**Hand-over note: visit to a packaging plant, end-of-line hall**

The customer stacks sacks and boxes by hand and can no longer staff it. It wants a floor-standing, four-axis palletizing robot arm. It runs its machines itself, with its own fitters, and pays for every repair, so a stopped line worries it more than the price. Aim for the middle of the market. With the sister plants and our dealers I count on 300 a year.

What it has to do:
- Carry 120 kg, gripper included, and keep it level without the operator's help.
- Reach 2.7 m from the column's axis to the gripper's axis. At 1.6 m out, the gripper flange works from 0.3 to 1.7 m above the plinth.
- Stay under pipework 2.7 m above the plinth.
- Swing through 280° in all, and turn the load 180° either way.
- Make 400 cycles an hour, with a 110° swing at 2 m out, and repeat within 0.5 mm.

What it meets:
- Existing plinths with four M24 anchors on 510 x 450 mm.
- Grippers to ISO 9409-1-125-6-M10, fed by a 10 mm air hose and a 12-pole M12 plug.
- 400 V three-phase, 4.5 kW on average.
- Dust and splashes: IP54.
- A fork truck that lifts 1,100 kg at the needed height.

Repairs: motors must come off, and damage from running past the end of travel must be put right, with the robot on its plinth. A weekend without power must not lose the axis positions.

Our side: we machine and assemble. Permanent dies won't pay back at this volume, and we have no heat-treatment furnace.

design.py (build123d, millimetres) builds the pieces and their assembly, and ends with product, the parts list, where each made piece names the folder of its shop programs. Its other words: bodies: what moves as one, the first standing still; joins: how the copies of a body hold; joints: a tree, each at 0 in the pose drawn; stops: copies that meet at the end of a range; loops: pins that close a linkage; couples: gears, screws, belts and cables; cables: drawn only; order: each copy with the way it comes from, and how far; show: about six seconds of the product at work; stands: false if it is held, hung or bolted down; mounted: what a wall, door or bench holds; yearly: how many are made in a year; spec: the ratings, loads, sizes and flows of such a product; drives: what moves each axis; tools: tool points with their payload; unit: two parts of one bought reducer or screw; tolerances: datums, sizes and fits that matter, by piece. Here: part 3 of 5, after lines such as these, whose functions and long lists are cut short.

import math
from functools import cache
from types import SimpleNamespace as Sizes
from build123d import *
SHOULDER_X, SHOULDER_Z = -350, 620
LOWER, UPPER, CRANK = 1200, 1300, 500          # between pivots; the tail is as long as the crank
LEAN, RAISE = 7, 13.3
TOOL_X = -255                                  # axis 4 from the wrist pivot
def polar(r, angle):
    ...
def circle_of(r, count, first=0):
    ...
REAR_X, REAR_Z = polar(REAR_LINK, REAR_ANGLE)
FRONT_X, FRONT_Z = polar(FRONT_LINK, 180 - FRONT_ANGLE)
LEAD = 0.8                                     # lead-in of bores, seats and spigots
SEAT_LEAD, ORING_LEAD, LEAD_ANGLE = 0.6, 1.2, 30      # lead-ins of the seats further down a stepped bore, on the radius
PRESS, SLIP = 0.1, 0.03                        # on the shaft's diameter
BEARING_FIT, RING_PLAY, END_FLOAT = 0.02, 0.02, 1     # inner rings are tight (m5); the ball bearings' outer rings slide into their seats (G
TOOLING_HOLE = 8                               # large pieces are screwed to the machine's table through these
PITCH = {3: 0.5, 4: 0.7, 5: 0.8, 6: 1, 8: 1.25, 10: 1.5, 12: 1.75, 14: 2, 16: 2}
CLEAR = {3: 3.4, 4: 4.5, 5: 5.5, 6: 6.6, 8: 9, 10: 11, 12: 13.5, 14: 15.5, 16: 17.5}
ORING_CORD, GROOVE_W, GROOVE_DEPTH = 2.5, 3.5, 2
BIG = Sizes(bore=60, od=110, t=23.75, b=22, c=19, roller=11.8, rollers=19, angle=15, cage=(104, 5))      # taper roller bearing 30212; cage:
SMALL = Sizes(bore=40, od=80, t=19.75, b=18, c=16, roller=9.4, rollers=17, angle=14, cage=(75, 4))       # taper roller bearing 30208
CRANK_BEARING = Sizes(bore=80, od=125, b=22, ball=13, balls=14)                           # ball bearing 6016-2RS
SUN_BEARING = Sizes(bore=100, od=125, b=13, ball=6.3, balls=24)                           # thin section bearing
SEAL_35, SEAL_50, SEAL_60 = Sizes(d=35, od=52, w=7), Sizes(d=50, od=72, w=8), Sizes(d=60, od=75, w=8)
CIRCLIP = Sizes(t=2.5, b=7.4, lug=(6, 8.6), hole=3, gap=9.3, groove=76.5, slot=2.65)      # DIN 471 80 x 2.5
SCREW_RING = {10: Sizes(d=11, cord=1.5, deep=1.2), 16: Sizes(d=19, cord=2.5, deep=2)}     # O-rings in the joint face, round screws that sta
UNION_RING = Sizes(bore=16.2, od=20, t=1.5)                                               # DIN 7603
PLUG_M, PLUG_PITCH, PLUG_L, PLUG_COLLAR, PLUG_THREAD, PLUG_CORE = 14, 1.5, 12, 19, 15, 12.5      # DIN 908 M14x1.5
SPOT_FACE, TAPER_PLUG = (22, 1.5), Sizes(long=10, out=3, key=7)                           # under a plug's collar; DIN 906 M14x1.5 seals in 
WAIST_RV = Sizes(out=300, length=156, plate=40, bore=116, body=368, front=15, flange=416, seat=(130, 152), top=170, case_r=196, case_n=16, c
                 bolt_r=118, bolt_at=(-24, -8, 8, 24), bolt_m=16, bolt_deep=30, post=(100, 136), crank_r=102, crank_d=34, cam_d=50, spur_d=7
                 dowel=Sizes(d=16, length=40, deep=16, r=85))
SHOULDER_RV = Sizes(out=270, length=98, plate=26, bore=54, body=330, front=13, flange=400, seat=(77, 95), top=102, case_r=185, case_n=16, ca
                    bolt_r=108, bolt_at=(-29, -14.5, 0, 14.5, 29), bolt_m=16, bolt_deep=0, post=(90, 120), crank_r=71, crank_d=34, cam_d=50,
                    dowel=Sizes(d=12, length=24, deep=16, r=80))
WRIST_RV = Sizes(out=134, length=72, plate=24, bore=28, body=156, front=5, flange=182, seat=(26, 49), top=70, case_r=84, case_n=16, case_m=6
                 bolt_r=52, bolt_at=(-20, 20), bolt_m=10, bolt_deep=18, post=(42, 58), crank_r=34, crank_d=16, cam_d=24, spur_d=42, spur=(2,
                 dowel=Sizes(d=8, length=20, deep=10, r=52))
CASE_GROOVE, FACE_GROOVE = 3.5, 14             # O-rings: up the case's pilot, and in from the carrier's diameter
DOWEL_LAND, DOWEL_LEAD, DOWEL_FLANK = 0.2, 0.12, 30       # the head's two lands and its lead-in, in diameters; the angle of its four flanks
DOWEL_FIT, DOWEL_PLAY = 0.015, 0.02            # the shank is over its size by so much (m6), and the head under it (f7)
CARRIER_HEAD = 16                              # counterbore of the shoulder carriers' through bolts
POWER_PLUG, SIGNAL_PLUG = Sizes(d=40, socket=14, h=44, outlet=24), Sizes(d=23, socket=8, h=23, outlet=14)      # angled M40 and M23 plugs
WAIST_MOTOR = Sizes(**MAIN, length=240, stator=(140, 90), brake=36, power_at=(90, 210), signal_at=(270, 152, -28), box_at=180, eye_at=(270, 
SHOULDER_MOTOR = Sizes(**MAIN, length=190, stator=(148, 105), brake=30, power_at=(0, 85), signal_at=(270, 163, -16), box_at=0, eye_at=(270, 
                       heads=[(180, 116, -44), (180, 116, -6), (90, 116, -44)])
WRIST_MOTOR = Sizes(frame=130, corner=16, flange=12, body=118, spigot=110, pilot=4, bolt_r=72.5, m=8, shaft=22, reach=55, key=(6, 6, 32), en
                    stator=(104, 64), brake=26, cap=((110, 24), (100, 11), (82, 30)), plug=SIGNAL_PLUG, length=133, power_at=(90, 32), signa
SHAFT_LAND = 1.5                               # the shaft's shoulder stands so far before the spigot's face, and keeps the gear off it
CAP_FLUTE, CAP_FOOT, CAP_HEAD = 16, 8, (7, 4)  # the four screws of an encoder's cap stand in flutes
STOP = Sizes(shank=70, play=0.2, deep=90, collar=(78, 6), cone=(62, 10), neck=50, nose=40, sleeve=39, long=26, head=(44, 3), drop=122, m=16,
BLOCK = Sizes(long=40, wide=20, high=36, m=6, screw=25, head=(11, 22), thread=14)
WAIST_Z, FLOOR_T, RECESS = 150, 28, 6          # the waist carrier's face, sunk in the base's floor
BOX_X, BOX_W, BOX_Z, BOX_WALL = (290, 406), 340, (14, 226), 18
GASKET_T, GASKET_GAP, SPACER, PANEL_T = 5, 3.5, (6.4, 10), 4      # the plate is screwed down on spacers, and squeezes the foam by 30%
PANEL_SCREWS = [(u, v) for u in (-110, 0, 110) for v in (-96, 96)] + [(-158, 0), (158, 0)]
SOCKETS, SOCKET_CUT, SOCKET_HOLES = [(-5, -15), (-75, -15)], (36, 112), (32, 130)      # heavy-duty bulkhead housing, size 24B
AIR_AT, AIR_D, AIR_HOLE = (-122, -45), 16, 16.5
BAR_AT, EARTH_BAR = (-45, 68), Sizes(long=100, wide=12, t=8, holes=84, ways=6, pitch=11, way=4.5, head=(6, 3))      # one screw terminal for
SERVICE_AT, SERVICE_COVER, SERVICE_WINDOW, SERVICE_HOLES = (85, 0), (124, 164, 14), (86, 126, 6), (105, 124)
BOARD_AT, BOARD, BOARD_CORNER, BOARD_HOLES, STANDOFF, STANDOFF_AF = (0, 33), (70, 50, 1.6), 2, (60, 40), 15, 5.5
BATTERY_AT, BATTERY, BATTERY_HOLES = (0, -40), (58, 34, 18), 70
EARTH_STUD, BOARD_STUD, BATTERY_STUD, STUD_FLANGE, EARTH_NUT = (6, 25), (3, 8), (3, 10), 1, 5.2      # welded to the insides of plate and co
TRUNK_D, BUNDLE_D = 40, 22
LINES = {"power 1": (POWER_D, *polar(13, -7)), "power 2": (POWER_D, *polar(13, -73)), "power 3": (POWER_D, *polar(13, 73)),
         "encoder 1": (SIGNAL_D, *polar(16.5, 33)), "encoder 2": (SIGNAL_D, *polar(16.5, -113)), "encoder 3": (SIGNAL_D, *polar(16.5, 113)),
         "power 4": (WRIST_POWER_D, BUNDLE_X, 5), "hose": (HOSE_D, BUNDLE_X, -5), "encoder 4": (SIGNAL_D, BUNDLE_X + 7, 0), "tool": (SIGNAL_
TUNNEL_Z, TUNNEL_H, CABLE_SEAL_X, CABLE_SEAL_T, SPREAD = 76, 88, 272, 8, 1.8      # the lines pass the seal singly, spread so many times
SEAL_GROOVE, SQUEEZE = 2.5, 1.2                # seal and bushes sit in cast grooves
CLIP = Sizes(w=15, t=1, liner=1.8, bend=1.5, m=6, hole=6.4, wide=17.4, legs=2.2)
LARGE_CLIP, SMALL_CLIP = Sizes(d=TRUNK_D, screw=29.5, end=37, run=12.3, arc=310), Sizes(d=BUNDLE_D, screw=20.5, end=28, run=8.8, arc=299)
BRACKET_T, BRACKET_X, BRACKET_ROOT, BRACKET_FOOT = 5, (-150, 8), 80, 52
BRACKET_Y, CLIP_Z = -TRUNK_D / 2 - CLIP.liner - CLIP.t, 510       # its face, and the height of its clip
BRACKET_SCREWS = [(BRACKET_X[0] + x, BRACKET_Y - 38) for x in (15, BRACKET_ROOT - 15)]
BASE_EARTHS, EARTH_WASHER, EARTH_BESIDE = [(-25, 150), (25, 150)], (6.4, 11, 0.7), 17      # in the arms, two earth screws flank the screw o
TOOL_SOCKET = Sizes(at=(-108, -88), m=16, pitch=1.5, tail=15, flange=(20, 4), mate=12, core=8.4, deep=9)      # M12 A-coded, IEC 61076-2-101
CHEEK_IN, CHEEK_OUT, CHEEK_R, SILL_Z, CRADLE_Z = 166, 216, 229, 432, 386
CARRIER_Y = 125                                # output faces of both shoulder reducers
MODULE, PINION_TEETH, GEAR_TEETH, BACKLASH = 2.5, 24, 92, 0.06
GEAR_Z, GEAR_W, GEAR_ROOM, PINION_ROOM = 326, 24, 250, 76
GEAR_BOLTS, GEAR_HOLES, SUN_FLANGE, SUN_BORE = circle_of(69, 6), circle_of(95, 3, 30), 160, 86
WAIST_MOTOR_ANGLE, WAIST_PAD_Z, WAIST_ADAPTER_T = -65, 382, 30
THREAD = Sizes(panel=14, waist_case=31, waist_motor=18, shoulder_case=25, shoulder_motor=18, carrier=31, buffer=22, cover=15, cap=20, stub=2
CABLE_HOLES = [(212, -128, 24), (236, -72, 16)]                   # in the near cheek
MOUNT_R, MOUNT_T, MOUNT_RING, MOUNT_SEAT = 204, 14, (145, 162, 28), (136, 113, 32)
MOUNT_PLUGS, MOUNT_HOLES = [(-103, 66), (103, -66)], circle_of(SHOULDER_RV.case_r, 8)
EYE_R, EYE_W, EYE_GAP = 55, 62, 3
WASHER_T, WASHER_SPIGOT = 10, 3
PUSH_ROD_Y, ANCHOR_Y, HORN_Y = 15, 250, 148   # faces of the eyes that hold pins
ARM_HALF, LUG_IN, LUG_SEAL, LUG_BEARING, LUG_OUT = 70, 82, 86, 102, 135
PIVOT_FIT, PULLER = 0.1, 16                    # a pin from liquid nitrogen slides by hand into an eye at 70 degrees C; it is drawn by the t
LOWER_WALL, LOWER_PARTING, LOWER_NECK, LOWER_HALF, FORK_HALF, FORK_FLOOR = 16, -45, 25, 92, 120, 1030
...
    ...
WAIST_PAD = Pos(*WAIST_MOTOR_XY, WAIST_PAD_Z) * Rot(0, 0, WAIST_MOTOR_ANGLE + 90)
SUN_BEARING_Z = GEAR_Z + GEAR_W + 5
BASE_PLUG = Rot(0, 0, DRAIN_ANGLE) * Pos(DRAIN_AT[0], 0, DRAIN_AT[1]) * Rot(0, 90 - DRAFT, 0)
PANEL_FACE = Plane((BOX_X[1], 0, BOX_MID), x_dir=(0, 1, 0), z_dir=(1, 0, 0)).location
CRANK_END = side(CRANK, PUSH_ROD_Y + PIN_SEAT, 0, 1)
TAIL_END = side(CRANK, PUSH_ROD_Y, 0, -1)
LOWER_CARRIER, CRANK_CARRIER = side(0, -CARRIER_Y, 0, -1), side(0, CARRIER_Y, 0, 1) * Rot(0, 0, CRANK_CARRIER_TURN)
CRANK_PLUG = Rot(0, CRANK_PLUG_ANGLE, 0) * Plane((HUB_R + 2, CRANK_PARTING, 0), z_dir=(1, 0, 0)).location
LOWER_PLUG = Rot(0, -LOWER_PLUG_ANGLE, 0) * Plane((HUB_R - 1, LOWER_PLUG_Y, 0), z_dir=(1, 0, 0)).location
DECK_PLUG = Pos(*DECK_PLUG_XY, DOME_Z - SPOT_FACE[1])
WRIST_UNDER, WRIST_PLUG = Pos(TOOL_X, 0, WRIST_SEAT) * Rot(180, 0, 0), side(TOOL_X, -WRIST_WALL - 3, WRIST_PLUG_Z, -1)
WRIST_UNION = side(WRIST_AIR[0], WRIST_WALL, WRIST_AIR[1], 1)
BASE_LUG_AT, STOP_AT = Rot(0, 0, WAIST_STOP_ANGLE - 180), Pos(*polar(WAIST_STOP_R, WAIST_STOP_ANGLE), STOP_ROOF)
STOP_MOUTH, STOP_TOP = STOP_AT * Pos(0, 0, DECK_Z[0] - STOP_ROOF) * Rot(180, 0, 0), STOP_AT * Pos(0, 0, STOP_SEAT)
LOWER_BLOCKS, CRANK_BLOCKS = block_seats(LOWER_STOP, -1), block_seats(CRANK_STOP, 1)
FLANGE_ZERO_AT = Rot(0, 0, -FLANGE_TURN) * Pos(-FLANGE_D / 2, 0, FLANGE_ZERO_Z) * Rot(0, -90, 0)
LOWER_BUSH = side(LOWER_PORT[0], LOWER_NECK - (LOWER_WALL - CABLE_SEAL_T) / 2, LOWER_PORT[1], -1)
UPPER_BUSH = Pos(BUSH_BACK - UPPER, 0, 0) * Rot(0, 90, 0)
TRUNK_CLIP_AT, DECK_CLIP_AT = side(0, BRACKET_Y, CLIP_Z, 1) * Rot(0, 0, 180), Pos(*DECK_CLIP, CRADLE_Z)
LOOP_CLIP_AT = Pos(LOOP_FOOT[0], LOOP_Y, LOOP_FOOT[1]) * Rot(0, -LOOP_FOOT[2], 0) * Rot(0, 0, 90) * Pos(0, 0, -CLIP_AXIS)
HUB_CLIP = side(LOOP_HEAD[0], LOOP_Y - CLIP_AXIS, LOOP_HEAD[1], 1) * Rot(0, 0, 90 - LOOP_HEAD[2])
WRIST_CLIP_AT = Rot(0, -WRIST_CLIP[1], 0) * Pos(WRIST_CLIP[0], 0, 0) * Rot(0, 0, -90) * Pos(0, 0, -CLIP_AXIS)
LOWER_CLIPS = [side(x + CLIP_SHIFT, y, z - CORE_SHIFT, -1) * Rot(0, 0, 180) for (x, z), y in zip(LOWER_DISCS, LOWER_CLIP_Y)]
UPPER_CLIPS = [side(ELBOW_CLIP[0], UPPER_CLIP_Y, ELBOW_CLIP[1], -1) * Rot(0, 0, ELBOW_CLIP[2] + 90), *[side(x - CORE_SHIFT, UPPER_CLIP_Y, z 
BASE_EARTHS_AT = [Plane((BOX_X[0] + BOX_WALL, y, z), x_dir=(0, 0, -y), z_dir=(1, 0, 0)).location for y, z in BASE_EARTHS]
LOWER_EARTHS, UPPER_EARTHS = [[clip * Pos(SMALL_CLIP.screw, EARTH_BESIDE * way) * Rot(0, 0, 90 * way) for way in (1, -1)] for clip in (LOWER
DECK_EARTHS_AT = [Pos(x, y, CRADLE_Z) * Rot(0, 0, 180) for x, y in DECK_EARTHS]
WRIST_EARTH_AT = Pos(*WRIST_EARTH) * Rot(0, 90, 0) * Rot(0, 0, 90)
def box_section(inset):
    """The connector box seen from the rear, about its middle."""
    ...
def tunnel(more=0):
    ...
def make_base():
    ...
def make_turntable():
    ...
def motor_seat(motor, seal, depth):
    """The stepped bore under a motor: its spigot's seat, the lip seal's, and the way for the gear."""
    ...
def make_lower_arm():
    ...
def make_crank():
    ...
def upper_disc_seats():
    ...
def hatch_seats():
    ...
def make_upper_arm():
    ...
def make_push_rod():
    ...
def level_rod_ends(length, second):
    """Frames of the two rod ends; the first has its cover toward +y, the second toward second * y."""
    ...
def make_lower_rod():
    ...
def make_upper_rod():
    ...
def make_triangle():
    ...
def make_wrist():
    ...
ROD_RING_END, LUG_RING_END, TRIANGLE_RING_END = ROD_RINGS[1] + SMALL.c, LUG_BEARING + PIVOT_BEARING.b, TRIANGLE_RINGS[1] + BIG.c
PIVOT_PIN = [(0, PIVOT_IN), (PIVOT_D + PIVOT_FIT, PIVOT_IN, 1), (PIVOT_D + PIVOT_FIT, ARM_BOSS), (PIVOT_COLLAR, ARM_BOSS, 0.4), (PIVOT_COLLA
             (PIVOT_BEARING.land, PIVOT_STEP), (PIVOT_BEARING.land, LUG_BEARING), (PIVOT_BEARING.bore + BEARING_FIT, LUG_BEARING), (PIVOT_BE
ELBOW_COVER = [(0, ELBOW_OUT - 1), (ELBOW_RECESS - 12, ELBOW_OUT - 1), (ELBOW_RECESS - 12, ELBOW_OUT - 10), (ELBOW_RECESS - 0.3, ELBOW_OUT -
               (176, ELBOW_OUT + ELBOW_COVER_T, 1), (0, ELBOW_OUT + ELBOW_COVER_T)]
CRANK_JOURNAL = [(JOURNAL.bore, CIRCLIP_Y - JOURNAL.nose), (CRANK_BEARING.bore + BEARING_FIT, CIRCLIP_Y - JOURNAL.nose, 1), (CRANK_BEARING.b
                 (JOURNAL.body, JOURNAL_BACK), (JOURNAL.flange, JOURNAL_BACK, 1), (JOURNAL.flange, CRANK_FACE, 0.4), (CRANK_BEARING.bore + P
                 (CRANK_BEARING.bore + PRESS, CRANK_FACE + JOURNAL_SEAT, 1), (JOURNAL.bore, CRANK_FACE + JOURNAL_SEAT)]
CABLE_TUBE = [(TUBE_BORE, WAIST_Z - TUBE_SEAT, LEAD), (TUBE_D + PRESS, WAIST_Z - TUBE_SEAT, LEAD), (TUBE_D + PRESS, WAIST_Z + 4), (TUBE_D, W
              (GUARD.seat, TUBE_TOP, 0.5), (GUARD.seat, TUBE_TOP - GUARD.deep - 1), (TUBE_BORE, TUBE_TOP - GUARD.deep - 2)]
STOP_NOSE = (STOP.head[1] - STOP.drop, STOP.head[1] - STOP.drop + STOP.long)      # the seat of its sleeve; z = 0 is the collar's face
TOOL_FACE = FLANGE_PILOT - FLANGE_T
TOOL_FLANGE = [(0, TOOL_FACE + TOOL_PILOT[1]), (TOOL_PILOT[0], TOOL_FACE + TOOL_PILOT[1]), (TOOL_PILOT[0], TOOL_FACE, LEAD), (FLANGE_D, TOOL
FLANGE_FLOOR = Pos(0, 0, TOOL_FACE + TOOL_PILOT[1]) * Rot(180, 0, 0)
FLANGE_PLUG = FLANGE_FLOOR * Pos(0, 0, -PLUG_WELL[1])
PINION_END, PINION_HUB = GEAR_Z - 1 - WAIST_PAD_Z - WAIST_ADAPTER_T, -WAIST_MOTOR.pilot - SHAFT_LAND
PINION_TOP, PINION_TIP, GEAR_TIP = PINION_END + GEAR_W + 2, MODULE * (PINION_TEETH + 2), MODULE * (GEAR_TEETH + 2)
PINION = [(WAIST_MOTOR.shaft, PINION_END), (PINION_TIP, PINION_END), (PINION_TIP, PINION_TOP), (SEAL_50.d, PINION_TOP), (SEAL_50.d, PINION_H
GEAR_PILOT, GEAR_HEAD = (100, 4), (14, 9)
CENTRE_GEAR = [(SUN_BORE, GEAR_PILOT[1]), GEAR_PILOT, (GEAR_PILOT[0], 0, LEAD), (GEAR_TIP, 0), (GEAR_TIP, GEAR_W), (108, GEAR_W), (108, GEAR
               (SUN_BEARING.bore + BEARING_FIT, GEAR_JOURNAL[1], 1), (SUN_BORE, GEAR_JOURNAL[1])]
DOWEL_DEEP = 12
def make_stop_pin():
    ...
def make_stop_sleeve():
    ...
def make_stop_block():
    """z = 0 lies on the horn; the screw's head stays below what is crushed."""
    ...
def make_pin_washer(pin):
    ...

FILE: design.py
def make_pivot_pin():
    with BuildPart() as pin:
        add(turned(*PIVOT_PIN))
        cut(tapped(PULLER, THREAD.puller), Pos(0, 0, LUG_RING_END))
    return pin.part


def make_elbow_cover():
    return turned(*ELBOW_COVER)


def make_crank_journal():
    with BuildPart() as journal:
        add(turned(*CRANK_JOURNAL))
        fillet(journal.edges().filter_by(GeomType.CIRCLE).filter_by_position(Axis.Z, JOURNAL_BACK - 0.01, JOURNAL_BACK + 0.01).sort_by(SortBy.RADIUS)[0], JOURNAL.fillet)
        cut(ring(CIRCLIP.groove, JOURNAL.body, -CIRCLIP.slot, 0), Pos(0, 0, CIRCLIP_Y))
        cut(drilled(CLEAR[JOURNAL.m], JOURNAL.t), Pos(0, 0, CRANK_FACE), JOURNAL_SCREWS)
    return journal.part


def make_cable_tube():
    return turned(*CABLE_TUBE)


def make_tool_flange():
    face = Pos(0, 0, TOOL_FACE) * Rot(180, 0, 0)
    with BuildPart() as flange:
        add(turned(*TOOL_FLANGE))
        cut(turned((0, 0), (FLANGE_HEAD[0], 0), (FLANGE_HEAD[0], -FLANGE_HEAD[1]), (CLEAR[10], -FLANGE_HEAD[1]), (CLEAR[10], -FLANGE_T), (0, -FLANGE_T)), face, carrier_holes(WRIST_RV))
        cut(tapped(10, THREAD.flange), face, TOOL_HOLES)
        cut(bore([ring_seat(WRIST_RV.bolt_m)], 0), Pos(), carrier_holes(WRIST_RV))
        cut(reamed(WRIST_RV.dowel.d, WRIST_RV.dowel.deep), Pos(), dowel_holes(WRIST_RV))
        cut(bore([PLUG_WELL], 0), FLANGE_FLOOR)
        cut(grease_way(FLANGE_T), FLANGE_PLUG)      # grease drain, sunk below the pilot's floor
        cut(reamed(10, DOWEL_DEEP), face, [TOOL_DOWEL])
        cut(drilled(*ZERO_HOLE), FLANGE_ZERO_AT)
    return flange.part


def involute_teeth(count):
    """A spur gear's outline, 20 degrees, with its first tooth on +x."""
    pitch = MODULE * count / 2
    base, root, tip = pitch * math.cos(math.radians(20)), pitch - 1.25 * MODULE, pitch + MODULE
    roll = lambda r: math.degrees(math.tan(math.acos(base / r)) - math.acos(base / r))
    half = lambda r: 90 / count - math.degrees(BACKLASH / 2 / pitch) + roll(pitch) - roll(max(r, base))
    flank, edges = [root + (tip - root) * k / 6 for k in range(7)], []
    for at in [360 * k / count for k in range(count)]:
        edges += [Edge.make_spline([polar(r, at - half(r)) for r in flank]), Edge.make_three_point_arc(*[polar(tip, at + s * half(tip)) for s in (-1, 0, 1)]),
                  Edge.make_spline([polar(r, at + half(r)) for r in flank[::-1]]),
                  Edge.make_three_point_arc(polar(root, at + half(root)), polar(root, at + 180 / count), polar(root, at + 360 / count - half(root)))]
    return Face(Wire(edges))


def keyway_top(motor):
    return motor.shaft / 2 + 0.4 * motor.key[1] + 0.1


def hub_keyway(motor, z0, z1):
    width = motor.key[0]
    return Solid.make_box(keyway_top(motor), width, z1 - z0, Plane((0, -width / 2, z0)))


def spur(profile, count, z0, z1):
    """A turned blank with teeth cut between z0 and z1."""
    with BuildPart() as gear:
        add(turned(*profile))
        extrude(Pos(0, 0, z0) * (disc(0, 0, MODULE * count) - involute_teeth(count)), z1 - z0, dir=(0, 0, 1), mode=Mode.SUBTRACT)
    return gear.part


def make_waist_pinion():
    with BuildPart() as pinion:
        add(spur(PINION, PINION_TEETH, PINION_END, PINION_TOP))
        cut(hub_keyway(WAIST_MOTOR, PINION_END, 0), Pos())
    return pinion.part


def make_centre_gear():
    with BuildPart() as gear:
        add(spur(CENTRE_GEAR, GEAR_TEETH, 0, GEAR_W))
        with Locations(*[(x, y, GEAR_W) for x, y in GEAR_BOLTS]):
            CounterBoreHole(CLEAR[8] / 2, GEAR_HEAD[0] / 2, GEAR_HEAD[1])
        cut(drilled(TOOLING_HOLE, GEAR_W), Pos(0, 0, GEAR_W), GEAR_HOLES)
    return gear.part


ADAPTER_SPIGOT, ADAPTER_GROOVE = 4, 10


def motor_square(motor):
    """A motor flange's outline."""
    with BuildSketch() as square:
        Rectangle(motor.frame, motor.frame)
        chamfer(square.vertices(), motor.corner)
    return square.sketch


def adapter(motor, seal, thickness, pilot):
    """The plate under an upright motor: it centres the motor and holds its lip seal; z = 0 is the motor's face."""
    with BuildPart() as plate:
        extrude(motor_square(motor), -thickness)
        add(turned((0, -thickness), (pilot - SLIP, -thickness), (pilot - SLIP, -thickness - ADAPTER_SPIGOT, LEAD), (0, -thickness - ADAPTER_SPIGOT)))
        cut(bore(motor_seat(motor, seal, thickness + ADAPTER_SPIGOT)), Pos())
        cut(drilled(CLEAR[motor.m], thickness), Pos(), motor_holes(motor))
        cut(face_groove(pilot + ADAPTER_GROOVE), Pos(0, 0, -thickness) * Rot(180, 0, 0))
    return plate.part


def make_waist_adapter():
    return adapter(WAIST_MOTOR, SEAL_50, WAIST_ADAPTER_T, PINION_ROOM)


def make_wrist_adapter():
    return adapter(WRIST_MOTOR, SEAL_35, WRIST_ADAPTER_T, WRIST_ROOM)


# ================================================================ sheet pieces and the board
def flat(face, thickness):
    with BuildPart() as sheet:
        extrude(face, thickness, dir=(0, 0, 1))
    return sheet.part


def make_lower_disc():
    return flat(disc(0, 0, LOWER_DISC_D / 2), DISC_T)


def make_upper_disc():
    return flat(disc(0, 0, UPPER_DISC_D / 2), DISC_T)


def make_hatch():
    return flat(oblong(0, 0, *HATCH), DISC_T)


def shifted(spots, by):
    return [(x + by[0], y + by[1]) for x, y in spots]


SOCKET_SCREWS = [p for at in SOCKETS for p in shifted(corners_of(*SOCKET_HOLES), at)]
BOARD_SCREWS, BATTERY_SCREWS = shifted(corners_of(*BOARD_HOLES), BOARD_AT), shifted(pair(BATTERY_HOLES), BATTERY_AT)
SERVICE_SCREWS, BAR_STUDS = corners_of(*SERVICE_HOLES), shifted(pair(EARTH_BAR.holes), BAR_AT)
BAR_WAYS = [((k - (EARTH_BAR.ways - 1) / 2) * EARTH_BAR.pitch, 0) for k in range(EARTH_BAR.ways)]


def make_gasket():
    with BuildPart() as gasket:
        add(flat(box_section(1), GASKET_T))
        add(flat(box_section(BOX_WALL + 2), GASKET_T), mode=Mode.SUBTRACT)
        cut(drilled(SPACER[1], GASKET_T), Pos(0, 0, GASKET_T), PANEL_SCREWS)
    return gasket.part


def make_service_gasket():
    with BuildPart() as gasket:
        add(flat(oblong(0, 0, *SERVICE_COVER), GASKET_T))
        add(flat(oblong(0, 0, *SERVICE_WINDOW), GASKET_T), mode=Mode.SUBTRACT)
        cut(drilled(SPACER[1], GASKET_T), Pos(0, 0, GASKET_T), SERVICE_SCREWS)
    return gasket.part


def make_service_cover():
    with BuildPart() as cover:
        add(flat(oblong(0, 0, *SERVICE_COVER), PANEL_T))
        cut(drilled(CLEAR[6], PANEL_T), Pos(0, 0, PANEL_T), SERVICE_SCREWS)
    return cover.part


def make_cable_seal():
    """Grips the harness in the base's tunnel, and shuts the connector box; the knife slits that let the lines in are left out."""
    with BuildPart() as seal:
        add(flat(tunnel(SEAL_GROOVE + SQUEEZE), CABLE_SEAL_T))
        for d, x, y in LINES.values():
            cut(drilled(d, CABLE_SEAL_T), Pos(SPREAD * y, SPREAD * x, CABLE_SEAL_T))
    return seal.part


def make_cable_bush():
    """Keeps the bundle off the edge of an arm's port; its knife slit is left out."""
    return ring(BUNDLE_D, PORT_D + 2 * SEAL_GROOVE + SQUEEZE, 0, CABLE_SEAL_T)


BRACKET_BEND = CRADLE_Z + 2 * BRACKET_T        # where the upright leaves the bend
BRACKET_THREADS = [(-LARGE_CLIP.screw, CLIP_Z)]


def bracket_outline(bottom):
    """The harness bracket's upright, drawn down to a height."""
    (front, rear), root = BRACKET_X, BRACKET_X[0] + BRACKET_ROOT
    return outline((front, bottom, 6), (root, bottom, 6), (root, CRADLE_Z + 40, 20), (rear, CLIP_Z - 14, 6), (rear, CLIP_Z + 12, 6), (root, CLIP_Z + 12, 20), (front, CRADLE_Z + 40, 20))


def make_harness_bracket():
    """Holds the trunk on axis 1."""
    t = BRACKET_T
    with BuildPart() as bracket:
        extrude(Plane.XZ.offset(-BRACKET_Y) * bracket_outline(CRADLE_Z), t, dir=(0, -1, 0))
        split(bisect_by=Plane.XY.offset(BRACKET_BEND))
        revolve(bracket.faces().sort_by(Axis.Z)[0], Axis((0, BRACKET_Y - 2 * t, BRACKET_BEND), (-1, 0, 0)), 90)
        extrude(bracket.faces().sort_by(Axis.Y)[0], BRACKET_FOOT - 2 * t, dir=(0, -1, 0))
        fillet(bracket.edges().filter_by(Axis.Z).group_by(Axis.Y)[0], 6)
        cut(drilled(CLEAR[8], t), Pos(0, 0, CRADLE_Z + t), BRACKET_SCREWS)
        cut(drilled(CLIP.m, t), side(0, BRACKET_Y - t, 0, -1), BRACKET_THREADS)
    return bracket.part


def make_connector_plate():
    top = Pos(0, 0, PANEL_T)
    with BuildPart() as plate:
        add(flat(box_section(1), PANEL_T))
        cut(flat(oblong(0, 0, *SOCKET_CUT, 3), PANEL_T), Pos(), SOCKETS)
        cut(flat(oblong(0, 0, *SERVICE_WINDOW), PANEL_T), Pos(*SERVICE_AT))
        for d, spots in ((CLEAR[6], PANEL_SCREWS), (AIR_HOLE, [AIR_AT]), (4, SOCKET_SCREWS), (6, shifted(SERVICE_SCREWS, SERVICE_AT))):
            cut(drilled(d, PANEL_T), top, spots)
    return plate.part


def make_backup_board():
    with BuildPart() as board:
        add(flat(oblong(0, 0, *BOARD[:2], BOARD_CORNER), BOARD[2]))
        cut(drilled(3.2, BOARD[2]), Pos(0, 0, BOARD[2]), corners_of(*BOARD_HOLES))
    return board.part


# ================================================================ bought units
def posts(rv, grow, z0, z1):
    """The three posts that join a carrier's plates."""
    span = rv.bolt_at[-1] + math.degrees((0.6 * rv.bolt_m + grow) / rv.bolt_r) + 1
    return [sector(rv.post[0] - grow, rv.post[1] + grow, z0, z1, at, 2 * span) for at in (60, 180, 300)]


def make_reducer_case(rv):
    """The pin ring with its flange and the outer races of the main bearings; the pins are left out."""
    pilot, end, z = rv.body - SLIP, min(rv.top, rv.length), rv.seat[1] + CASE_GROOVE
    with BuildPart() as case:
        add(turned((rv.out + 0.1, rv.front), (pilot, rv.front, 1), (pilot, rv.seat[0]), (rv.flange, rv.seat[0], 1), (rv.flange, rv.seat[1], 1), (pilot, rv.seat[1]), (pilot, rv.top, 1),
                   *dict.fromkeys([(rv.body - 16, rv.top), (rv.body - 16, end), (rv.out + 0.1, end)])))
        cut(ring(rv.body - 2 * GROOVE_DEPTH, rv.body, -GROOVE_W / 2, GROOVE_W / 2), Pos(0, 0, z))
        cut(drilled(CLEAR[rv.case_m], rv.top), Pos(0, 0, rv.top), case_holes(rv))
    return case.part


def make_reducer_carrier(rv):
    z0, z1 = (0, rv.spur[1] + 1) if rv.spur[0] < rv.plate else (rv.spur[0] - 1, rv.length)
    with BuildPart() as carrier:
        add(turned((rv.bore, 0), (rv.out - SLIP, 0, 1), (rv.out - SLIP, rv.plate), (rv.bore, rv.plate)))
        add(ring(rv.bore, rv.out, rv.length - rv.plate, rv.length))
        add(posts(rv, 0, rv.plate, rv.length - rv.plate))
        cut(face_groove(rv.out - FACE_GROOVE), Rot(180, 0, 0))
        cut(ring(0, rv.crank_d + 0.1, 0, rv.length), Pos(), circle_of(rv.crank_r, 3))
        cut(ring(0, rv.spur_d + 2, z0, z1), Pos(), circle_of(rv.crank_r, 3))
        cut(bore([(rv.dowel.d + RING_PLAY, rv.dowel.length - rv.dowel.deep + 1)], 0.5), Rot(180, 0, 0), [(x, -y) for x, y in dowel_holes(rv)])
        if rv is WAIST_RV:
            cut(bore([(SUN_BEARING.od + 4, rv.length - SUN_LOW - SUN_BEARING.b), (SUN_BEARING.od + RING_PLAY, rv.length - SUN_LOW, SEAT_LEAD)]), Pos(0, 0, rv.length))
        if rv.bolt_deep:
            cut(tapped(rv.bolt_m, rv.bolt_deep), Rot(180, 0, 0), carrier_holes(rv))
        else:
            with Locations(*[(x, y, rv.length) for x, y in carrier_holes(rv)]):
                CounterBoreHole(CLEAR[rv.bolt_m] / 2, 0.8 * rv.bolt_m + 0.3, CARRIER_HEAD)
    return carrier.part


SUN_LOW, THROW = 119, 1.5


def disc_span(rv):
    return (rv.length - 2 * rv.plate - 3) / 2


def make_cycloid_disc(rv, way):
    """One of two discs, thrown half a turn apart; the lobes are left out."""
    z0 = rv.plate + 1 + (disc_span(rv) + 1) * (way < 0)
    centre = Pos(way * THROW, 0, 0)
    with BuildPart() as wheel:
        add(centre * ring(rv.bore + 8, rv.out - 2 * THROW - 0.5, z0, z0 + disc_span(rv)))
        add(posts(rv, THROW + 0.5, 0, rv.length), mode=Mode.SUBTRACT)
        cut(ring(0, rv.cam_d + 0.1, 0, rv.length), centre, circle_of(rv.crank_r, 3))
    return wheel.part


def make_crankshaft(rv):
    """With its two eccentrics and its spur gear, whose teeth are left out."""
    with BuildPart() as shaft:
        add(ring(0, rv.crank_d, 2, rv.length - 2))
        add(ring(0, rv.spur_d, *rv.spur))
        for way, z in ((1, rv.plate + 1), (-1, rv.plate + 2 + disc_span(rv))):
            add(Pos(way * THROW, 0, 0) * ring(0, rv.cam_d, z, z + disc_span(rv)))
    return shaft.part


def input_d(rv):
    return 2 * rv.crank_r - rv.spur_d - 0.6


def make_input_gear(rv, motor, seal, face):
    """A reducer's input gear, keyed to the motor's shaft; z = 0 is the motor's face, which lies at face in the reducer."""
    end, teeth, neck = rv.spur[0] - face, rv.spur[1] - face, input_d(rv) - 4
    seat, head, hub = -motor.reach - INPUT_WEB, 1.5 * motor.end_m + 2, -motor.pilot - SHAFT_LAND - 1
    with BuildPart() as gear:
        add(turned((head, end), (input_d(rv), end, 1), (input_d(rv), teeth), (neck, teeth), (neck, -motor.reach - 1), (seal.d, -motor.reach - 1, 1.5), (seal.d, hub), (motor.shaft, hub, LEAD),
                   (motor.shaft, -motor.reach), (CLEAR[motor.end_m], -motor.reach), (CLEAR[motor.end_m], seat), (head, seat)))
        cut(hub_keyway(motor, -motor.reach + 2, 0), Pos())
    return gear.part


INPUT_WEB = 12
SUN_TOP = GEAR_Z - WAIST_Z


def make_sun_gear():
    rv, low = WAIST_RV, SUN_LOW + SUN_BEARING.b
    with BuildPart() as sun:
        add(turned((SUN_BORE, SUN_LOW), (SUN_BEARING.bore + BEARING_FIT, SUN_LOW, 1), (SUN_BEARING.bore + BEARING_FIT, low), (108, low), (108, rv.spur[0]), (input_d(rv), rv.spur[0]), (input_d(rv), SUN_TOP - 16), (SUN_FLANGE, SUN_TOP - 16),
                   (SUN_FLANGE, SUN_TOP), (GEAR_PILOT[0] - SLIP, SUN_TOP), (GEAR_PILOT[0] - SLIP, SUN_TOP + GEAR_PILOT[1] - 0.5, LEAD), (SUN_BORE, SUN_TOP + GEAR_PILOT[1] - 0.5)))
        cut(ring(0, 8, -16, 0), Pos(0, 0, SUN_TOP), GEAR_BOLTS)
    return sun.part


def on_motor(motor, angle, z, across=0):
    """A frame on a motor's side: z points outward, x toward the flange."""
    return Rot(0, 0, angle) * Plane((motor.body / 2, across, z), x_dir=(0, 0, -1), z_dir=(1, 0, 0)).location


def sockets_of(motor):
    return [(on_motor(motor, *motor.power_at), motor.plug), (on_motor(motor, *motor.signal_at) * Pos(0, 0, motor.block[2] if motor.block else 0), SIGNAL_PLUG)]


def winding(motor):
    """From and to, along the motor."""
    return motor.flange + 8, motor.length - motor.brake - 22


def screw_head(d, h):
    """A socket head that stands on z = 0."""
    with BuildPart() as head:
        add(turned((0, -1), (d, -1), (d, h, 0.5), (0, h)))
        cut(hexagon(d / 2, h / 2, h), Pos())
    return head.part


def make_motor_housing(motor):
    (low, high), flute = winding(motor), motor.bolt_r * math.sqrt(0.5) - 1.25 * motor.m
    with BuildPart() as housing:
        extrude(motor_square(motor), motor.flange)
        for z0, z1, size in ((motor.flange, high, motor.body), (high, high + 2, motor.body - 3), (high + 2, motor.length, motor.body)):
            with BuildSketch(Plane.XY.offset(z0)):
                Rectangle(size, size)
                with PolarLocations(math.sqrt(2) * (flute + 30), 4, 45, rotate=False):
                    RectangleRounded(60, 60, motor.m, mode=Mode.SUBTRACT)
            extrude(amount=z1 - z0)
        if motor.neck:
            cut(ring(motor.body + 6, 2 * motor.body, *motor.neck), Pos())
        if motor.block:
            add(on_motor(motor, *motor.signal_at) * Pos(0, 0, -2) * pad(oblong(0, 0, *motor.block[:2], 5), motor.block[2] + 2, 2, 1))
        for at in motor.heads:
            add(on_motor(motor, *at) * screw_head(11, 4))
        add(turned((0, 0), (motor.spigot, 0), (motor.spigot, -motor.pilot, 0.5), (0, -motor.pilot)))
        for frame, plug in sockets_of(motor):
            add(frame * turned((0, -2), (plug.d, -2), (plug.d, plug.socket, 0.8), (plug.d - 5, plug.socket), (plug.d - 5, 2), (0, 2)))
        if motor.box_at is not None:
            add(on_motor(motor, motor.box_at, motor.length - 28) * Pos(0, 0, -1) * pad(oblong(0, 0, 54, 110, 4), 27, 2, 1))
            with BuildPart(on_motor(motor, *motor.eye_at)):
                with Locations((0, 0, -5)):
                    Cylinder(11, 22)
                with Locations(Location((0, 0, 21), (90, 0, 0))):
                    Torus(13, 4)
        cut(turned((0, -5), (motor.shaft + 5.1, -5), (motor.shaft + 5.1, low - 4), (motor.stator[0] - 4, low - 4), (motor.stator[0] - 4, low), (motor.stator[0], low), (motor.stator[0], high + 4), (motor.shaft + 0.1, high + 4),
                   (motor.shaft + 0.1, high + 16), (motor.stator[0] - 10, high + 16), (motor.stator[0] - 10, motor.length - 6), (motor.shaft + 4, motor.length - 6), (motor.shaft + 4, motor.length), (0, motor.length)), Pos())
        cut(drilled(CLEAR[motor.m], motor.flange), Pos(0, 0, motor.flange), motor_holes(motor))
    return housing.part


def make_motor_stator(motor):
    return ring(motor.stator[1], motor.stator[0], *winding(motor))


def key_frame(motor):
    """The floor of the keyway in a motor's shaft."""
    return Plane((motor.shaft / 2 - 0.6 * motor.key[1], 0, -motor.reach + 6 + motor.key[2] / 2), x_dir=(0, 0, 1), z_dir=(1, 0, 0)).location


def make_key(motor):
    with BuildPart() as key:
        with BuildSketch():
            SlotOverall(motor.key[2], motor.key[0])
        extrude(amount=motor.key[1])
    return key.part


def make_motor_rotor(motor):
    (low, high), d, drum, land = winding(motor), motor.shaft, motor.stator[1] - 2, -motor.pilot - SHAFT_LAND
    with BuildPart() as rotor:
        add(turned((0, -motor.reach), (d, -motor.reach, 1), (d, land), (d + 5, land), (d + 5, low - 3.9), (drum, low - 3.9), (drum, high + 3.9), (d, high + 3.9), (d, motor.length - 4), (12, motor.length - 4),
                   (12, motor.length + 12), (0, motor.length + 12)))
        cut(make_key(motor), key_frame(motor))
        cut(tapped(motor.end_m, 2.5 * motor.end_m), Pos(0, 0, -motor.reach) * Rot(180, 0, 0))
    return rotor.part


def make_motor_brake(motor):
    """Magnet, armature and friction disc, as one; z = 0 is its foot."""
    od = motor.stator[0] - 12
    return turned((motor.shaft + 0.2, 0), (od, 0), (od, 5), (od - 16, 5), (od - 16, 10), (od, 10), (od, motor.brake - 1), (motor.shaft + 0.2, motor.brake - 1))

def make_motor_encoder(motor):
    """The encoder in its cap; z = 0 is the motor's rear face."""
    corners, z, screws = [(12.1, 16), (12.1, 1), (60, 1), (60, 20), (72, 20), (72, 0)], 0, circle_of(motor.cap[0][0] / 2 - 4, 4, 45)
    for d, h in motor.cap:
        corners += [(d, z), (d, z + h, 2)]
        z += h
    with BuildPart() as encoder:
        add(turned((0, 16), *corners, (0, z)))
        cut(ring(0, CAP_FLUTE, CAP_FOOT, z), Pos(), screws)
        add([Pos(x, y, CAP_FOOT) * screw_head(*CAP_HEAD) for x, y in screws])
    return encoder.part


def make_motor_plug(plug):
    with BuildPart() as body:
        add(turned((0, plug.socket), (plug.d, plug.socket), (plug.d, 2), (plug.d + 6, 2), (plug.d + 6, plug.h, 2), (0, plug.h)))
        with BuildSketch(Plane.YZ):
            with Locations((0, outlet_of(plug)[2])):
                Circle(plug.outlet / 2)
        extrude(amount=outlet_of(plug)[0])
    return body.part


def outlet_of(plug):
    return plug.d / 2 + 14, 0, plug.socket + plug.outlet / 2 + 0.5


def make_taper_outer(b):
    """z = 0 is the outer ring's back."""
    race = (b.bore + b.od) / 2 + 0.55 * b.roller
    return turned((race, 0), (b.od, 0, 1), (b.od, b.c), (race + 2 * b.c * math.tan(math.radians(b.angle)), b.c))


def make_taper_inner(b):
    """The inner ring with its rollers; its back is at z = t."""
    slope, long = math.tan(math.radians(b.angle)), 0.62 * b.b
    mid = b.t - 0.56 * b.b
    r = ((b.bore + b.od) / 2 + 0.55 * b.roller) / 2 + mid * slope - (b.roller / 2 + 0.04) / math.cos(math.radians(b.angle))
    race = lambda z: 2 * (r + (z - mid) * slope - 0.42 * b.roller)
    with BuildPart() as cone:
        add(turned((b.bore, b.t - b.b), (race(b.t - b.b), b.t - b.b), (race(b.t - 2.5), b.t - 2.5), (race(b.t) + 4, b.t - 2.5), (race(b.t) + 4, b.t), (b.bore, b.t, 1)))
        with Locations(*[Rot(0, 0, 360 * k / b.rollers) * Pos(r, 0, mid) * Rot(0, b.angle, 0) for k in range(b.rollers)]):
            Cylinder(b.roller / 2, long)
    return cone.part


def make_spherical_outer(b):
    with BuildPart() as outer:
        add(turned((b.land, 0), (b.od, 0, 1), (b.od, b.b, 1), (b.land, b.b)))
        with Locations((0, 0, b.b / 2)):
            Sphere(b.race / 2 + 0.04, mode=Mode.SUBTRACT)
    return outer.part


def make_spherical_inner(b):
    """The inner ring with its two rows of barrel rollers."""
    d, long = b.roller
    end = (d - b.race + math.sqrt(b.race ** 2 - long ** 2)) / 2
    with BuildPart() as roller:
        with BuildSketch(Plane.XZ):
            with BuildLine():
                ThreePointArc((end, -long / 2), (d / 2, 0), (end, long / 2))
                Polyline((end, long / 2), (0, long / 2), (0, -long / 2), (end, -long / 2))
            make_face()
        revolve(axis=Axis.Z)
    with BuildPart() as inner:
        add(turned((b.bore, 0, 1), (b.land, 0), (b.land + b.b * math.tan(math.radians(b.angle)), b.b / 2), (b.land, b.b), (b.bore, b.b, 1)))
        add([Pos(0, 0, b.b / 2) * Rot(0, 0, 180 * k / b.rollers) * Rot(0, b.angle * (-1) ** k, 0) * Pos((b.race - d) / 2, 0) * roller.part for k in range(2 * b.rollers)])
    return inner.part


def make_ball_outer(b):
    with BuildPart() as outer:
        add(turned(((b.bore + b.od) / 2 + 0.6 * b.ball, 0), (b.od, 0, 0.8), (b.od, b.b, 0.8), ((b.bore + b.od) / 2 + 0.6 * b.ball, b.b)))
        with Locations((0, 0, b.b / 2)):
            Torus((b.bore + b.od) / 4, b.ball / 2 + 0.04, mode=Mode.SUBTRACT)
    return outer.part


def make_ball_inner(b):
    """The inner ring with its balls."""
    land = (b.bore + b.od) / 2 - 0.6 * b.ball
    with BuildPart() as inner:
        add(turned((b.bore, 0, 0.8), (land, 0), (land, b.b), (b.bore, b.b, 0.8)))
        with Locations(*[(x, y, b.b / 2) for x, y in circle_of((b.bore + b.od) / 4, b.balls, 5)]):
            Sphere(b.ball / 2)
    return inner.part


def make_seal(s):
    """z = 0 is the air side."""
    d, h, w = s.d, s.od - s.d, s.w
    return turned((d + 0.44 * w, 0), (s.od, 0, 0.7), (s.od, w, 0.7), (d + 0.74 * h, w), (d + 0.74 * h, 0.28 * w), (d + 0.7 * w, 0.28 * w), (d + 0.7 * w, 0.92 * w), (d + 0.4 * w, 0.92 * w), (d, 0.72 * w), (d + 0.4 * w, 0.28 * w))


def make_lock_nut(nut):
    with BuildPart() as body:
        add(turned((nut.d, 0), (nut.od - 8, 0), (nut.od, 2.5), (nut.od, nut.h, 0.6), (nut.d, nut.h)))
        with PolarLocations(nut.od / 2, 4):
            Box(2 * nut.slot, nut.tab, 3 * nut.h, mode=Mode.SUBTRACT)
    return body.part


def make_tab_washer(nut):
    with BuildPart() as washer:
        with BuildSketch():
            Circle(nut.od / 2 - 4)
            with PolarLocations(nut.od / 2 - 2, 13):
                Rectangle(6, nut.tab - 1)
            Circle(nut.d / 2 + 0.1, mode=Mode.SUBTRACT)
            with Locations((nut.d / 2, 0)):
                Rectangle(2 * nut.slot - 1, nut.tab)
        extrude(amount=nut.washer)
    return washer.part


def make_circlip(clip):
    """As it sits in its groove; the ring thins toward its lugs."""
    inner, (wide, high) = clip.groove / 2, clip.lug
    across = (clip.gap + wide) / 2
    down = math.sqrt((inner + high - clip.hole) ** 2 - across ** 2)
    with BuildPart() as body:
        with BuildSketch() as flat:
            with Locations((0, 0.2 * clip.b)):
                Circle(inner + 0.8 * clip.b)
            with Locations((-across, -0.6 * inner), (across, -0.6 * inner)):
                Rectangle(wide, inner + high, align=(Align.CENTER, Align.MAX))
            Circle(inner + high, mode=Mode.INTERSECT)
            Circle(inner, mode=Mode.SUBTRACT)
            Rectangle(clip.gap, inner + 2 * high, align=(Align.CENTER, Align.MAX), mode=Mode.SUBTRACT)
            fillet(flat.vertices(), 0.15 * clip.b)
            with Locations((-across, -down), (across, -down)):
                Circle(clip.hole / 2, mode=Mode.SUBTRACT)
        extrude(amount=clip.t)
    return body.part


def hexagon(af, z0, z1):
    with BuildPart() as prism:
        with BuildSketch(Plane.XY.offset(z0)):
            RegularPolygon(af / 2, 6, major_radius=False)
        extrude(amount=z1 - z0)
    return prism.part


SOCKET_HEAD = {3: (5.5, 2.5), 4: (7, 3), 5: (8.5, 4), 6: (10, 5), 8: (13, 6), 10: (16, 8), 12: (18, 10), 14: (21, 12), 16: (24, 14)}
BUTTON_HEAD = {6: (10.5, 3.3, 4), 8: (14, 4.4, 5)}


@cache
def cap_screw(m, length):
    head, key = SOCKET_HEAD[m]
    with BuildPart() as screw:
        add(turned((0, -length), (m, -length, min(0.6, 0.12 * m)), (m, 0), (head, 0), (head, m, 0.09 * m), (0, m)))
        cut(hexagon(key, 0.45 * m, m), Pos())
    return screw.part


@cache
def button_screw(m, length):
    head, high, key = BUTTON_HEAD[m]
    with BuildPart() as screw:
        with BuildSketch(Plane.XZ):
            with BuildLine():
                Polyline((0.27 * head, high), (0, high), (0, -length), (m / 2 - 0.6, -length), (m / 2, 0.6 - length), (m / 2, 0), (head / 2, 0), (head / 2, 0.15 * high))
                RadiusArc((head / 2, 0.15 * high), (0.27 * head, high), -0.5 * head)
            make_face()
        revolve(axis=Axis.Z)
        cut(hexagon(key, 0.4 * high, high), Pos())
    return screw.part


def make_nut(m, af, h):
    with BuildPart() as nut:
        add(hexagon(af, 0, h))
        Hole(m / 2)
    return nut.part


def make_screw_plug():
    with BuildPart() as plug:
        add(turned((0, -PLUG_L), (PLUG_M, -PLUG_L, 1), (PLUG_M, 0), (PLUG_COLLAR, 0), (PLUG_COLLAR, 3, 0.5), (0, 3)))
        cut(hexagon(6, -4, 3), Pos())
    return plug.part


def make_taper_plug():
    """z = 0 is the port's mouth; its thread is drawn parallel."""
    top = TAPER_PLUG.out
    with BuildPart() as plug:
        add(turned((0, top - TAPER_PLUG.long), (PLUG_M, top - TAPER_PLUG.long, 0.9), (PLUG_M, top, 0.9), (0, top)))
        cut(hexagon(TAPER_PLUG.key, top - TAPER_PLUG.long / 2, top), Pos())
    return plug.part


def make_sealing_cap(cap):
    """z = 0 is its open side, toward the grease."""
    return turned((0, 2 - cap.w), (cap.od - 6, 2 - cap.w), (cap.od - 6, 0), (cap.od, 0), (cap.od, -cap.w, 0.8), (0, -cap.w))


def make_dowel(dowel):
    """z = 0 is the joint's face; the head is a diamond, relieved along x, which bears on two narrow lands."""
    lead, top, head, land = DOWEL_LEAD * dowel.d, dowel.length - dowel.deep, dowel.d - DOWEL_PLAY, DOWEL_LAND * dowel.d
    slope = math.tan(math.radians(DOWEL_FLANK))
    tip = (land + slope * math.sqrt(head ** 2 - land ** 2)) / 2
    with BuildPart() as pin:
        add(turned((0, -dowel.deep), (dowel.d + DOWEL_FIT, -dowel.deep, lead), (dowel.d + DOWEL_FIT, 0), (head, 0), (head, top, lead), (0, top)))
        with BuildSketch():
            Circle(dowel.d)
            Polygon((tip, 0), (0, tip / slope), (-tip, 0), (0, -tip / slope), align=None, mode=Mode.SUBTRACT)
        extrude(amount=top, mode=Mode.SUBTRACT)
    return pin.part


def make_face_o_ring(d, cord=ORING_CORD):
    """Of bore d."""
    with BuildPart() as o_ring:
        Torus((d + cord) / 2, cord / 2)
    return o_ring.part


def make_o_ring(d):
    """For a spigot of diameter d."""
    return make_face_o_ring(d - 2 * GROOVE_DEPTH)


def make_panel_socket():
    with BuildPart() as socket:
        add(flat(oblong(0, 0, 44, SOCKET_HOLES[1] + 10, 5), 5))
        add(Pos(0, 0, -14) * flat(oblong(0, 0, SOCKET_CUT[0] - 2, SOCKET_CUT[1] - 4, 3), 14))
        add(flat(oblong(0, 0, 42, SOCKET_CUT[1] + 6, 5), 29))
        cut(flat(oblong(0, 0, 34, SOCKET_CUT[1] - 6, 3), 16), Pos(0, 0, 13))
        add([Pos(x, y, 13) * ring(0, 3, 0, 11) for x in (-8, 8) for y in range(-42, 43, 12)])
        cut(drilled(CLEAR[4], 5), Pos(0, 0, 5), corners_of(*SOCKET_HOLES))
    return socket.part


def make_tool_socket():
    """Shell and insert as one; the contacts are left out."""
    s, (flange, top) = TOOL_SOCKET, TOOL_SOCKET.flange
    return turned((0, -s.tail), (s.m, -s.tail, 1), (s.m, 0), (flange, 0), (flange, top, 0.4), (s.mate, top), (s.mate, top - s.deep), (s.core, top - s.deep), (s.core, top - 0.5), (0, top - 0.5))


AIR_THREAD = 32


def make_air_union():
    with BuildPart() as union:
        add(hexagon(20, 0, 6))
        add(turned((0, -AIR_THREAD), (AIR_D, -AIR_THREAD, 1), (AIR_D, 0), (17, 0), (17, 16, 1), (0, 16)))
        Hole(5)
    return union.part


def make_grommet(hole, way):
    """z = 0 lies on the wall."""
    return turned((way, -12), (hole + SQUEEZE, -12, 1), (hole + SQUEEZE, 0), (hole + 7, 0), (hole + 7, 3, 1), (way, 3, 1))


def make_standoff():
    with BuildPart() as standoff:
        add(turned((3, 0), (1.18 * STANDOFF_AF, 0, 0.08 * STANDOFF_AF), (1.18 * STANDOFF_AF, STANDOFF, 0.08 * STANDOFF_AF), (3, STANDOFF)))
        add(Rot(0, 0, 30) * hexagon(STANDOFF_AF, 0, STANDOFF), mode=Mode.INTERSECT)
    return standoff.part


def make_stud(m, length):
    """A weld stud, ISO 13918 PT; z = 0 lies on the sheet."""
    neck = m - 0.66 * PITCH[m]
    return turned((0, 0), (m + 1.5, 0), (m + 1.5, STUD_FLANGE, 0.25), (neck, STUD_FLANGE), (neck, 2), (m, 2), (m, length, 0.6 * PITCH[m]), (0, length))


def make_clip_band(clip):
    """The line runs along Y, the screw stands at +x."""
    r, b = clip.d / 2 + CLIP.liner + CLIP.t / 2, CLIP.bend + CLIP.t / 2
    axis, upper = r + CLIP.t / 2, CLIP.legs - CLIP.t / 2
    fall = math.degrees(math.asin((axis - upper - b) / (r + b)))
    bend_x = polar(r + b, fall)[0]
    with BuildPart() as band:
        with BuildLine(Plane.XZ) as path:
            Line((clip.end, CLIP.t / 2), (0, CLIP.t / 2))
            CenterArc((0, axis), r, -90, -270 - fall)
            CenterArc((bend_x, upper + b), b, 180 - fall, 90 + fall)
            Line((bend_x, upper), (clip.end, upper))
        with BuildSketch(Plane(origin=(clip.end, 0, CLIP.t / 2), x_dir=(0, 1, 0), z_dir=(-1, 0, 0))):
            Rectangle(CLIP.w, CLIP.t)
        sweep(path=path.line)
        with Locations((clip.screw, 0)):
            Cylinder(CLIP.hole / 2, 10, mode=Mode.SUBTRACT)
        fillet(band.edges().filter_by(Axis.Z).group_by(Axis.X)[-1], 0.4 * CLIP.w)
    return band.part


def make_clip_liner(clip):
    with BuildPart() as liner:
        with BuildSketch(Plane.YZ) as channel:
            with Locations((0, (CLIP.t + CLIP.liner - 0.8) / 2)):
                Rectangle(CLIP.wide, CLIP.t + CLIP.liner + 0.8)
            with Locations((0, CLIP.t / 2)):
                Rectangle(CLIP.w + 0.1, CLIP.t + 0.1, mode=Mode.SUBTRACT)
            with Locations((0, -0.5)):
                Rectangle(CLIP.w - 4, 1.2, mode=Mode.SUBTRACT)
        extrude(amount=clip.run)
        revolve(channel.sketch, axis=Axis((0, 0, clip.d / 2 + CLIP.liner + CLIP.t), (0, 1, 0)), revolution_arc=clip.arc)
        split(bisect_by=Plane.XY)
    return liner.part


TERMINAL_END, TERMINAL_BARREL = 18.4, 5.6


def make_ring_terminal():
    with BuildPart() as terminal:
        with BuildSketch():
            Circle(6)
            Rectangle(TERMINAL_END - 5, 4.8, align=(Align.MIN, Align.CENTER))
            Circle(3.2, mode=Mode.SUBTRACT)
        extrude(amount=1)
        add(Plane((TERMINAL_END, 0, TERMINAL_BARREL / 2 + 0.1), z_dir=(-1, 0, 0)).location * ring(TERMINAL_BARREL - 2, TERMINAL_BARREL, 0, 6.2))
    return terminal.part


def make_earth_washer():
    hole, od, t = EARTH_WASHER
    with BuildPart() as washer:
        add(ring(hole, od, 0, t))
        with PolarLocations(od / 2, 12):
            Box(2.4, 0.5, 3 * t, mode=Mode.SUBTRACT)
    return washer.part


def make_earth_bar():
    """The conductors enter along z; the clamping screws stand on the side toward -y."""
    bar = EARTH_BAR
    with BuildPart() as body:
        add(flat(oblong(0, 0, bar.long, bar.wide, 1), bar.t))
        cut(drilled(CLIP.hole, bar.t), Pos(0, 0, bar.t), pair(bar.holes))
        cut(drilled(bar.way, bar.t), Pos(0, 0, bar.t), BAR_WAYS)
        add([side(x, -bar.wide / 2, bar.t / 2, -1) * screw_head(*bar.head) for x, y in BAR_WAYS])
    return body.part


def make_battery():
    with BuildPart() as pack:
        add(pad(oblong(0, 0, *BATTERY[:2], 4), BATTERY[2], 3, 1))
        add(flat(oblong(0, 0, BATTERY_HOLES + 10, 14, 4), 3))
        cut(drilled(CLEAR[3], 3), Pos(0, 0, 3), pair(BATTERY_HOLES))
    return pack.part


FLIP = Rot(180, 0, 0)
SHOULDER = Pos(SHOULDER_X, 0, SHOULDER_Z)
LOWER_AT, CRANK_AT = SHOULDER * Rot(0, LEAN, 0), SHOULDER * Rot(0, RAISE, 0)
ELBOW = Pos((LOWER_AT * Pos(0, 0, LOWER)).position)
UPPER_AT = ELBOW * Rot(0, RAISE, 0)
WRIST = Pos((UPPER_AT * Pos(-UPPER, 0, 0)).position)
PUSH_AT = Pos((CRANK_AT * Pos(CRANK, 0, 0)).position) * Rot(0, LEAN, 0)
LOWER_ROD_AT = SHOULDER * Pos(REAR_X, ANCHOR_Y + EYE_GAP + EYE_W / 2, REAR_Z) * Rot(0, LEAN - 90, 0)
UPPER_ROD_AT = WRIST * Pos(FRONT_X, HORN_Y + EYE_GAP + EYE_W / 2, FRONT_Z) * Rot(0, RAISE, 0)
# each rod end: its frame, the casting that holds the pin, the casting that holds the bearings
ROD_ENDS = [(CRANK_AT * CRANK_END, "Push rod", "Crank"), (UPPER_AT * TAIL_END, "Push rod", "Upper arm"),
            *[(LOWER_ROD_AT * f, pin, "Lower rod") for f, pin in zip(level_rod_ends(LOWER, 1), ("Turntable", "Triangle"))],
            *[(UPPER_ROD_AT * f, pin, "Upper rod") for f, pin in zip(level_rod_ends(UPPER, -1), ("Wrist", "Triangle"))]]
ENDS = [end[0] for end in ROD_ENDS]
PIN_SETS = [*[(f"Push rod pin-{k}", f"Push rod washer-{k}", f"Push rod screw-{k}") for k in (1, 2)], *[(f"Rod pin-{k}", f"Pin washer-{k}", f"Pin screw-{k}") for k in (1, 2, 3, 4)]]
LUGS = [at * side(0, 0, 0, out) for at in (ELBOW * Rot(0, LEAN, 0), WRIST) for out in (-1, 1)]      # elbow near and far, wrist near and far
STUB_AT, CAPS_AT, TRIANGLE_AXIS = LUGS[1], [LUGS[0], *LUGS[2:]], ELBOW * side(0, 0, 0, 1)
WAIST_RV_AT = Pos(0, 0, WAIST_Z)
CASES_AT = [SHOULDER * side(0, out * CARRIER_Y, 0, out) for out in (-1, 1)]
CARRIERS_AT = [LOWER_AT * LOWER_CARRIER, CRANK_AT * CRANK_CARRIER]
JOURNAL_AT = CRANK_AT * side(0, 0, 0, 1)
WRIST_RV_AT = WRIST * Pos(TOOL_X, 0, WRIST_CARRIER_Z)
FLANGE_AT = WRIST_RV_AT * Rot(0, 0, FLANGE_TURN)
MOUNTS_AT = [at * Pos(0, 0, SHOULDER_RV.seat[1]) for at in CASES_AT]
SHOULDER_FACE, WRIST_FACE = SHOULDER_RV.seat[1] + MOUNT_SEAT[2], WRIST_PAD + WRIST_ADAPTER_T - WRIST_CARRIER_Z
WAIST_MOTOR_AT = WAIST_PAD * Pos(0, 0, WAIST_ADAPTER_T)
SHOULDER_MOTORS_AT = [at * Pos(0, 0, SHOULDER_FACE) * Rot(0, 0, turn) for at, turn in zip(CASES_AT, (0, 90))]
WRIST_MOTOR_AT = WRIST_RV_AT * Pos(0, 0, WRIST_FACE)
MAIN_MOTORS = [(WAIST_MOTOR_AT, WAIST_MOTOR), *[(at, SHOULDER_MOTOR) for at in SHOULDER_MOTORS_AT]]
MOTORS = [*MAIN_MOTORS, (WRIST_MOTOR_AT, WRIST_MOTOR)]
GEAR_TURN = Rot(0, 0, WAIST_MOTOR_ANGLE)                       # a tooth of the centre gear points at the pinion
ROTORS_AT = [WAIST_MOTOR_AT * Rot(0, 0, 180 / PINION_TEETH), *SHOULDER_MOTORS_AT, WRIST_MOTOR_AT]
POWER_PLUGS_AT = [at * sockets_of(motor)[0][0] * Rot(0, 0, turn) for (at, motor), turn in zip(MOTORS, (0, -60, -75, -90))]
SIGNAL_PLUGS_AT = [at * sockets_of(motor)[1][0] * Rot(0, 0, turn) for (at, motor), turn in zip(MOTORS, (90, 55, 20, -90))]
PANEL_AT = PANEL_FACE * Pos(0, 0, GASKET_GAP)
SERVICE_FACE = PANEL_AT * Pos(*SERVICE_AT, PANEL_T)
COVER_AT = SERVICE_FACE * Pos(0, 0, GASKET_GAP)
STUDS_AT = COVER_AT * Pos(0, 0, -STUD_FLANGE)
EARTH_BAR_AT = PANEL_AT * Pos(*BAR_AT, -STUD_FLANGE - EARTH_NUT) * FLIP
AIR_UNIONS = [(PANEL_AT * Pos(*AIR_AT, PANEL_T + UNION_RING.t), PANEL_T + UNION_RING.t), (WRIST * WRIST_UNION, WRIST_WALL - LUG_IN)]
GREASE_PLUGS_AT = [DECK_PLUG, *[at * Pos(x, y, MOUNT_SEAT[2]) for at in MOUNTS_AT for x, y in MOUNT_PLUGS], WRIST * WRIST_PLUG, WRIST_RV_AT * FLANGE_PLUG]
DRAIN_PLUGS_AT = [BASE_PLUG, LOWER_AT * LOWER_PLUG, CRANK_AT * CRANK_PLUG]
CHEEK_HOLES_AT = [SHOULDER * side(x, -CHEEK_OUT, z, -1) for x, z, _ in CABLE_HOLES]
PORTS_AT = [LOWER_AT * LOWER_BUSH, UPPER_AT * UPPER_BUSH]
CLIPS_AT = [LOOP_CLIP_AT, DECK_CLIP_AT, *[LOWER_AT * f for f in LOWER_CLIPS], *[UPPER_AT * f for f in UPPER_CLIPS], WRIST * WRIST_CLIP_AT, LOWER_AT * HUB_CLIP]
CLIP_SCREWS_AT = [*[f * Pos(SMALL_CLIP.screw, 0) for f in CLIPS_AT], TRUNK_CLIP_AT * Pos(LARGE_CLIP.screw, 0)]
EARTHS_AT = [*BASE_EARTHS_AT, *DECK_EARTHS_AT, *[LOWER_AT * f for f in LOWER_EARTHS], *[UPPER_AT * f for f in UPPER_EARTHS], WRIST * WRIST_EARTH_AT]
TERMINALS_AT = [f * Pos(0, 0, EARTH_WASHER[2]) for f in EARTHS_AT]
BLOCKS_AT = [*[LOWER_AT * f for f in LOWER_BLOCKS], *[CRANK_AT * f for f in CRANK_BLOCKS]]
LOWER_DISCS_AT = [LOWER_AT * side(x, -LOWER_HALF, z, -1) for x, z in LOWER_DISCS]


def each(frames, piece, z=0, spots=((0, 0),), turn=Pos()):
    """A copy of a piece at each spot of each frame."""
    return [frame * Pos(*spot, z) * turn * piece for frame in frames for spot in spots]


def back_to_back(frames, piece, backs):
    """The rings of a pair of taper bearings, whose outer rings' backs face each other."""
    return [frame * at * piece for frame in frames for at in (Pos(0, 0, backs[0]) * FLIP, Pos(0, 0, backs[1]))]


def dowels(frames, rv):
    return each(frames, make_dowel(rv.dowel), 0, dowel_holes(rv), Rot(0, 0, 60))


def screw_rings(frame, rv):
    size = SCREW_RING[rv.bolt_m]
    return each([frame], make_face_o_ring(size.d, size.cord), size.cord / 2 - size.deep, carrier_holes(rv))


if __name__ == "__main__":
    small_outer, small_inner, big_outer, big_inner = make_taper_outer(SMALL), make_taper_inner(SMALL), make_taper_outer(BIG), make_taper_inner(BIG)
    main_key, seal_50, signal_plug = make_key(WAIST_MOTOR), make_seal(SEAL_50), make_motor_plug(SIGNAL_PLUG)
    main_encoder = make_motor_encoder(WAIST_MOTOR)
    sun_bearings = [Pos(0, 0, WAIST_Z + SUN_LOW), Pos(0, 0, SUN_BEARING_Z)]
    crank_bearing = [SHOULDER * side(0, HUB_FAR - CRANK_BEARING.b, 0, 1)]
    assembly = Compound(children=[
        Location() * make_base(),  # Base-1
        Location() * make_turntable(),  # Turntable-1
        LOWER_AT * make_lower_arm(),  # Lower arm-1
        CRANK_AT * make_crank(),  # Crank-1
        UPPER_AT * make_upper_arm(),  # Upper arm-1
        PUSH_AT * make_push_rod(),  # Push rod-1
        ELBOW * make_triangle(),  # Triangle-1
        LOWER_ROD_AT * make_lower_rod(),  # Lower rod-1
        UPPER_ROD_AT * make_upper_rod(),  # Upper rod-1
        WRIST * make_wrist(),  # Wrist-1
        *each(LOWER_DISCS_AT, make_lower_disc(), -DISC_T),  # Lower arm disc
        *each([UPPER_AT * f for f in upper_disc_seats()], make_upper_disc(), -DISC_T),  # Upper arm disc
        *each([UPPER_AT * f for f in hatch_seats()], make_hatch(), -DISC_T),  # Hatch
        STOP_AT * make_stop_pin(),  # Stop pin-1
        STOP_AT * Pos(0, 0, STOP_NOSE[0]) * make_stop_sleeve(),  # Stop sleeve-1
        STOP_TOP * make_pin_washer(STOP),  # Stop washer-1
        STOP_TOP * Pos(0, 0, WASHER_T) * cap_screw(STOP.m, STOP.screw),  # Stop screw-1
        *each(BLOCKS_AT, make_stop_block()),  # Stop block
        *each(BLOCKS_AT, cap_screw(BLOCK.m, BLOCK.screw), BLOCK.high - BLOCK.head[1]),  # Block screw

        Location() * make_cable_tube(),  # Cable tube-1
